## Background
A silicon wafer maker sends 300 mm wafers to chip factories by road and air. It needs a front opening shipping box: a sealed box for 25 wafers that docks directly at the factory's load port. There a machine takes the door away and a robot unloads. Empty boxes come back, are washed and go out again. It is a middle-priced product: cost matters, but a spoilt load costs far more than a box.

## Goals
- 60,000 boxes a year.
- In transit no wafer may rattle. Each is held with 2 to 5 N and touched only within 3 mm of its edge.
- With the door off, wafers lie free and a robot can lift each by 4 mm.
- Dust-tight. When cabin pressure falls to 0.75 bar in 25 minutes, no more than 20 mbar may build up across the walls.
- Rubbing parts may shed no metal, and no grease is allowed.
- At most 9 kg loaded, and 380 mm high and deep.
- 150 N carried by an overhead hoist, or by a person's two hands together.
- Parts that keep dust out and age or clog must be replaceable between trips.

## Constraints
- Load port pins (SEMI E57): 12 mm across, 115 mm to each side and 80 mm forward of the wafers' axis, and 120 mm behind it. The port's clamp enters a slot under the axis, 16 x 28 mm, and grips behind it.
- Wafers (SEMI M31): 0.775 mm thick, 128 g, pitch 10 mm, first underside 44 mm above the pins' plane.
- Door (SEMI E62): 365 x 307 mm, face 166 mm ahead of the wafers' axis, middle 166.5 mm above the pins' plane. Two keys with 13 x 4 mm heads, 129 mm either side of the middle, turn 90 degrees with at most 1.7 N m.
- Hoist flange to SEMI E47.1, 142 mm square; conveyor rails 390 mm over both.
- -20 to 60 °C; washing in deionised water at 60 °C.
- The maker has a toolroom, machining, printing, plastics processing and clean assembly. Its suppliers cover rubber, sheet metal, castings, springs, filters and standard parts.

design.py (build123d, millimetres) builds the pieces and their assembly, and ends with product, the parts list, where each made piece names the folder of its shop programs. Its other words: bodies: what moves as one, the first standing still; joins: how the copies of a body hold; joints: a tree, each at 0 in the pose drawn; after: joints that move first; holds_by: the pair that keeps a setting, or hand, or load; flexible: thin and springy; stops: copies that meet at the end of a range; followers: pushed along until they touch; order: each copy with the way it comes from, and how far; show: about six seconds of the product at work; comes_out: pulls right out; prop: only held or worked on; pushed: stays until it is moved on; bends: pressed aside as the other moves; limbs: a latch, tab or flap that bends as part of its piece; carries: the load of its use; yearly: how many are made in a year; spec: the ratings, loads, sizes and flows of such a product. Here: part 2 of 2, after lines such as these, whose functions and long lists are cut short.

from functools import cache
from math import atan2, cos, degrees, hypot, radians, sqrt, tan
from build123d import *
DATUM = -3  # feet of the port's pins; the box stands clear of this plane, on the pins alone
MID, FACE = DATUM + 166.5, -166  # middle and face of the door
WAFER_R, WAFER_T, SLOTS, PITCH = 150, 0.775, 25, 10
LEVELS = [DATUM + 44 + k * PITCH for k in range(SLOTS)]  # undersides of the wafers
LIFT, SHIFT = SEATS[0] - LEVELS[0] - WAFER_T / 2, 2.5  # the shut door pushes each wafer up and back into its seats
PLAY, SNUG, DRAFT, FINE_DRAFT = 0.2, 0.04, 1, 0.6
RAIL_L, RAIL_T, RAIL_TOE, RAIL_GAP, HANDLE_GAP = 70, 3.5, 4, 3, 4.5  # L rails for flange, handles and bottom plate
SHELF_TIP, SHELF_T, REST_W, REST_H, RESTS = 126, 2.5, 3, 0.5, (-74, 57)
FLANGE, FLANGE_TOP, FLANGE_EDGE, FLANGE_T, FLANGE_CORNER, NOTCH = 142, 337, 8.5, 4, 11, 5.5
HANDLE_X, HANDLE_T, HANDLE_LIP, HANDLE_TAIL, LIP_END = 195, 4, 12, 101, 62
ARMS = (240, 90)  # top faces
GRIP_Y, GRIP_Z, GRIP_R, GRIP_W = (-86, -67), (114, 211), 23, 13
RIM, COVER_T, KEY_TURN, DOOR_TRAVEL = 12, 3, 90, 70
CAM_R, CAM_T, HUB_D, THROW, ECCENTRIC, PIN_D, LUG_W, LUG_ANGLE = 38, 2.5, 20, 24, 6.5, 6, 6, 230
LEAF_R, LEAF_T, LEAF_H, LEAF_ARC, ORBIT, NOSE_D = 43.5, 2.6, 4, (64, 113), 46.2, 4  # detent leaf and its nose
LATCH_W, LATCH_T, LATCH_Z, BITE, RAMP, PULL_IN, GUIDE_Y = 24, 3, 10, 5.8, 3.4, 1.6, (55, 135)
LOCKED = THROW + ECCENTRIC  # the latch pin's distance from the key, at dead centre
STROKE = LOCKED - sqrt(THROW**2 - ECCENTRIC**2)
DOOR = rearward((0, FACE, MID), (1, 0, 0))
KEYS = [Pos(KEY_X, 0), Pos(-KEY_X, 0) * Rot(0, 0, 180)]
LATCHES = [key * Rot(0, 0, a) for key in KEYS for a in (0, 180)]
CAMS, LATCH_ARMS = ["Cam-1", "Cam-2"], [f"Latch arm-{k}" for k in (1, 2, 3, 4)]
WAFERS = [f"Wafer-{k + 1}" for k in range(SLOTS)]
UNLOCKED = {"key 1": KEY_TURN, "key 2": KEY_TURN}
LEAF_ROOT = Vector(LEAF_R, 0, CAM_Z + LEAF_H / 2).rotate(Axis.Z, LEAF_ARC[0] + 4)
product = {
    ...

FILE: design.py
    "bodies": {
        "box": ["Shell-1"],
        "door": ["Door housing-1", "Door cover-1", "Gasket-1", "Front retainer-1", "Vent body-1", "Vent membrane-1", "Vent cap-1", "Vent O-ring-1"],
        **{f"cam {k + 1}": [cam] for k, cam in enumerate(CAMS)},
        **{f"arm {k + 1}": [arm] for k, arm in enumerate(LATCH_ARMS)},
    },
    "joins": [
        *([piece, "Shell-1", "snap"] for piece in ("Right shelf comb-1", "Left shelf comb-1", "Bottom plate-1", "Robotic flange-1", "Right handle-1", "Left handle-1")),
        *([piece, "Door housing-1", "snap"] for piece in ("Door cover-1", "Front retainer-1", "Vent body-1")),
        ["Gasket-1", "Door housing-1", "press"],  # by the barbs on its foot
        ["Vent cap-1", "Vent body-1", "weld"],  # ultrasonic, clamping the membrane; the vent is replaced whole
    ],
    "joints": [
        # the port draws the door straight out and then lowers it away
        {"name": "door", "type": "slide", "on": "box", "moves": "door", "at": [0, FACE, MID], "axis": [0, -1, 0], "range": [-PLAY, DOOR_TRAVEL], "after": UNLOCKED, "comes_out": True},
        *({"name": f"key {k + 1}", "type": "hinge", "on": "door", "moves": f"cam {k + 1}", "at": (DOOR * key).position, "axis": [0, 1, 0], "range": [0, KEY_TURN], "holds_by": [CAMS[k], "Door cover-1"]} for k, key in enumerate(KEYS)),
        *({"name": f"latch {k + 1}", "type": "slide", "on": "door", "moves": f"arm {k + 1}", "at": (DOOR * place * Pos(0, LOCKED, LATCH_Z)).position, "axis": Plane(DOOR * place).y_dir, "range": [-STROKE, 0]} for k, place in enumerate(LATCHES)),
    ],
    "stops": [
        {"joint": "door", "at": -PLAY, "between": ["Door housing-1", "Shell-1"]},
        *({"joint": f"key {k + 1}", "at": at, "between": [cam, "Door cover-1"]} for k, cam in enumerate(CAMS) for at in (0, KEY_TURN)),
    ],
    "limbs": [{"name": f"detent {k + 1}", "of": cam, "box": [[-CAM_R, CAM_R + PLAY, 0], [LEAF_ROOT.X, ORBIT + NOSE_D, LATCH_Z]], "at": (DOOR * KEYS[k] * Pos(LEAF_ROOT)).position, "axis": [0, 1, 0], "range": [0, 5.6]} for k, cam in enumerate(CAMS)],
    "followers": [
        *({"joint": f"latch {k + 1}", "between": [arm, CAMS[k // 2]], "pushed": True} for k, arm in enumerate(LATCH_ARMS)),
        *({"joint": f"detent {k + 1}", "between": [f"detent {k + 1}", "Door cover-1"], "toward": -1} for k in range(2)),
    ],
    "bends": [["Gasket-1", "Shell-1"]],  # the ledge folds the lip
    "order": [
        {"put": ["Shell-1"]},
        {"put": ["Right shelf comb-1", "Left shelf comb-1"], "from": [0, -1, 0], "travel": 240},
        {"put": ["Bottom plate-1"], "path": [[0, RAIL_L + 5, 0], [0, 0, -35]]},
        {"put": ["Robotic flange-1"], "path": [[0, RAIL_L + 5, 0], [0, 0, 30]]},
        {"put": ["Right handle-1", "Left handle-1"], "from": [0, 1, 0], "travel": 260},
        {"group": "vent", "steps": [
            {"put": ["Vent body-1"]},
            {"put": ["Vent membrane-1"], "from": [0, -1, 0], "travel": 5},
            {"put": ["Vent cap-1"], "from": [0, -1, 0], "travel": 5},
            {"put": ["Vent O-ring-1"], "from": [0, 1, 0], "travel": 20},
        ]},
        {"group": "door", "steps": [
            {"put": ["Door housing-1"]},
            {"put": ["@vent"], "from": [0, -1, 0], "travel": 40},
            {"put": ["Gasket-1"], "from": [0, 1, 0], "travel": 25},
            {"put": ["Front retainer-1"], "from": [0, 1, 0], "travel": 35},
            *({"put": arms, "path": [[0, 0, 4 * way], [0, -5.5, 0], [0, 0, 13 * way], [0, -15, 0]]} for arms, way in ((LATCH_ARMS[::3], 1), (LATCH_ARMS[1:3], -1))),
            {"put": CAMS, "from": [0, -1, 0], "travel": 15},
            {"put": ["Door cover-1"], "from": [0, -1, 0], "travel": 15},
        ]},
        {"put": WAFERS, "path": [[0, -SHIFT, -LIFT], [0, 0, 3], [0, -320, 0]]},  # the robot brings each in 3 high and sets it down
        {"put": ["@door"], "from": [0, -1, 0], "travel": 45},  # with both keys turned
    ],
    "carries": [{"on": ["Right shelf comb-1", "Left shelf comb-1"], "newtons": 32}],
    "spec": {
        "size": [390, 337, 337],
        "grams": 4600,  # empty
        "wafer": 300,
        "range_c": [-20, 60],
        # these bound the wafers' air; they meet water only when the box is washed
        "wetted": ["Shell-1", "Right shelf comb-1", "Left shelf comb-1", "Door housing-1", "Gasket-1", "Front retainer-1", "Vent body-1", "Vent membrane-1", "Vent O-ring-1"],
        "meets": ["DI water"],
        "mates": [
            ["Bottom plate-1", "FOUP base", [0, 0, DATUM], [0, 0, 1]],
            ["Door cover-1", "FOUP door", [0, FACE, MID], [0, -1, 0]],
            ["Right shelf comb-1", "wafer slots 300", [0, 0, LEVELS[SLOTS // 2] - REST_H], [0, 0, 1]],
            ["Robotic flange-1", "top flange 142 (SEMI E47.1)", [0, 0, FLANGE_TOP], [0, 0, 1]],
        ],
        "loads": [
            {"on": "Robotic flange-1", "newtons": 150, "way": [0, 0, 1]},
            *({"on": f"{side} handle-1", "newtons": 75, "way": [0, 0, 1], "at": [s * (HANDLE_X - GRIP_W / 2), GRIP_Y[0] + GRIP_R, ARMS[0]]} for side, s in (("Right", 1), ("Left", -1))),
            *({"joint": key, "newton_metres": 1.7} for key in UNLOCKED),
        ],
        "work": [{"drive": f"key {k + 1}", "by": "motor", "rated": 1700, "out": f"latch {2 * k + 1}", "travel": round(STROKE, 1), "newtons": 40} for k in range(2)],
    },
    "show": [
        {"move": UNLOCKED, "seconds": 1.2},
        {"move": {"door": DOOR_TRAVEL}, "seconds": 1.8},
        {"move": {"door": 0}, "seconds": 1.8},
        {"move": {"key 1": 0, "key 2": 0}, "seconds": 1.2},
    ],
}
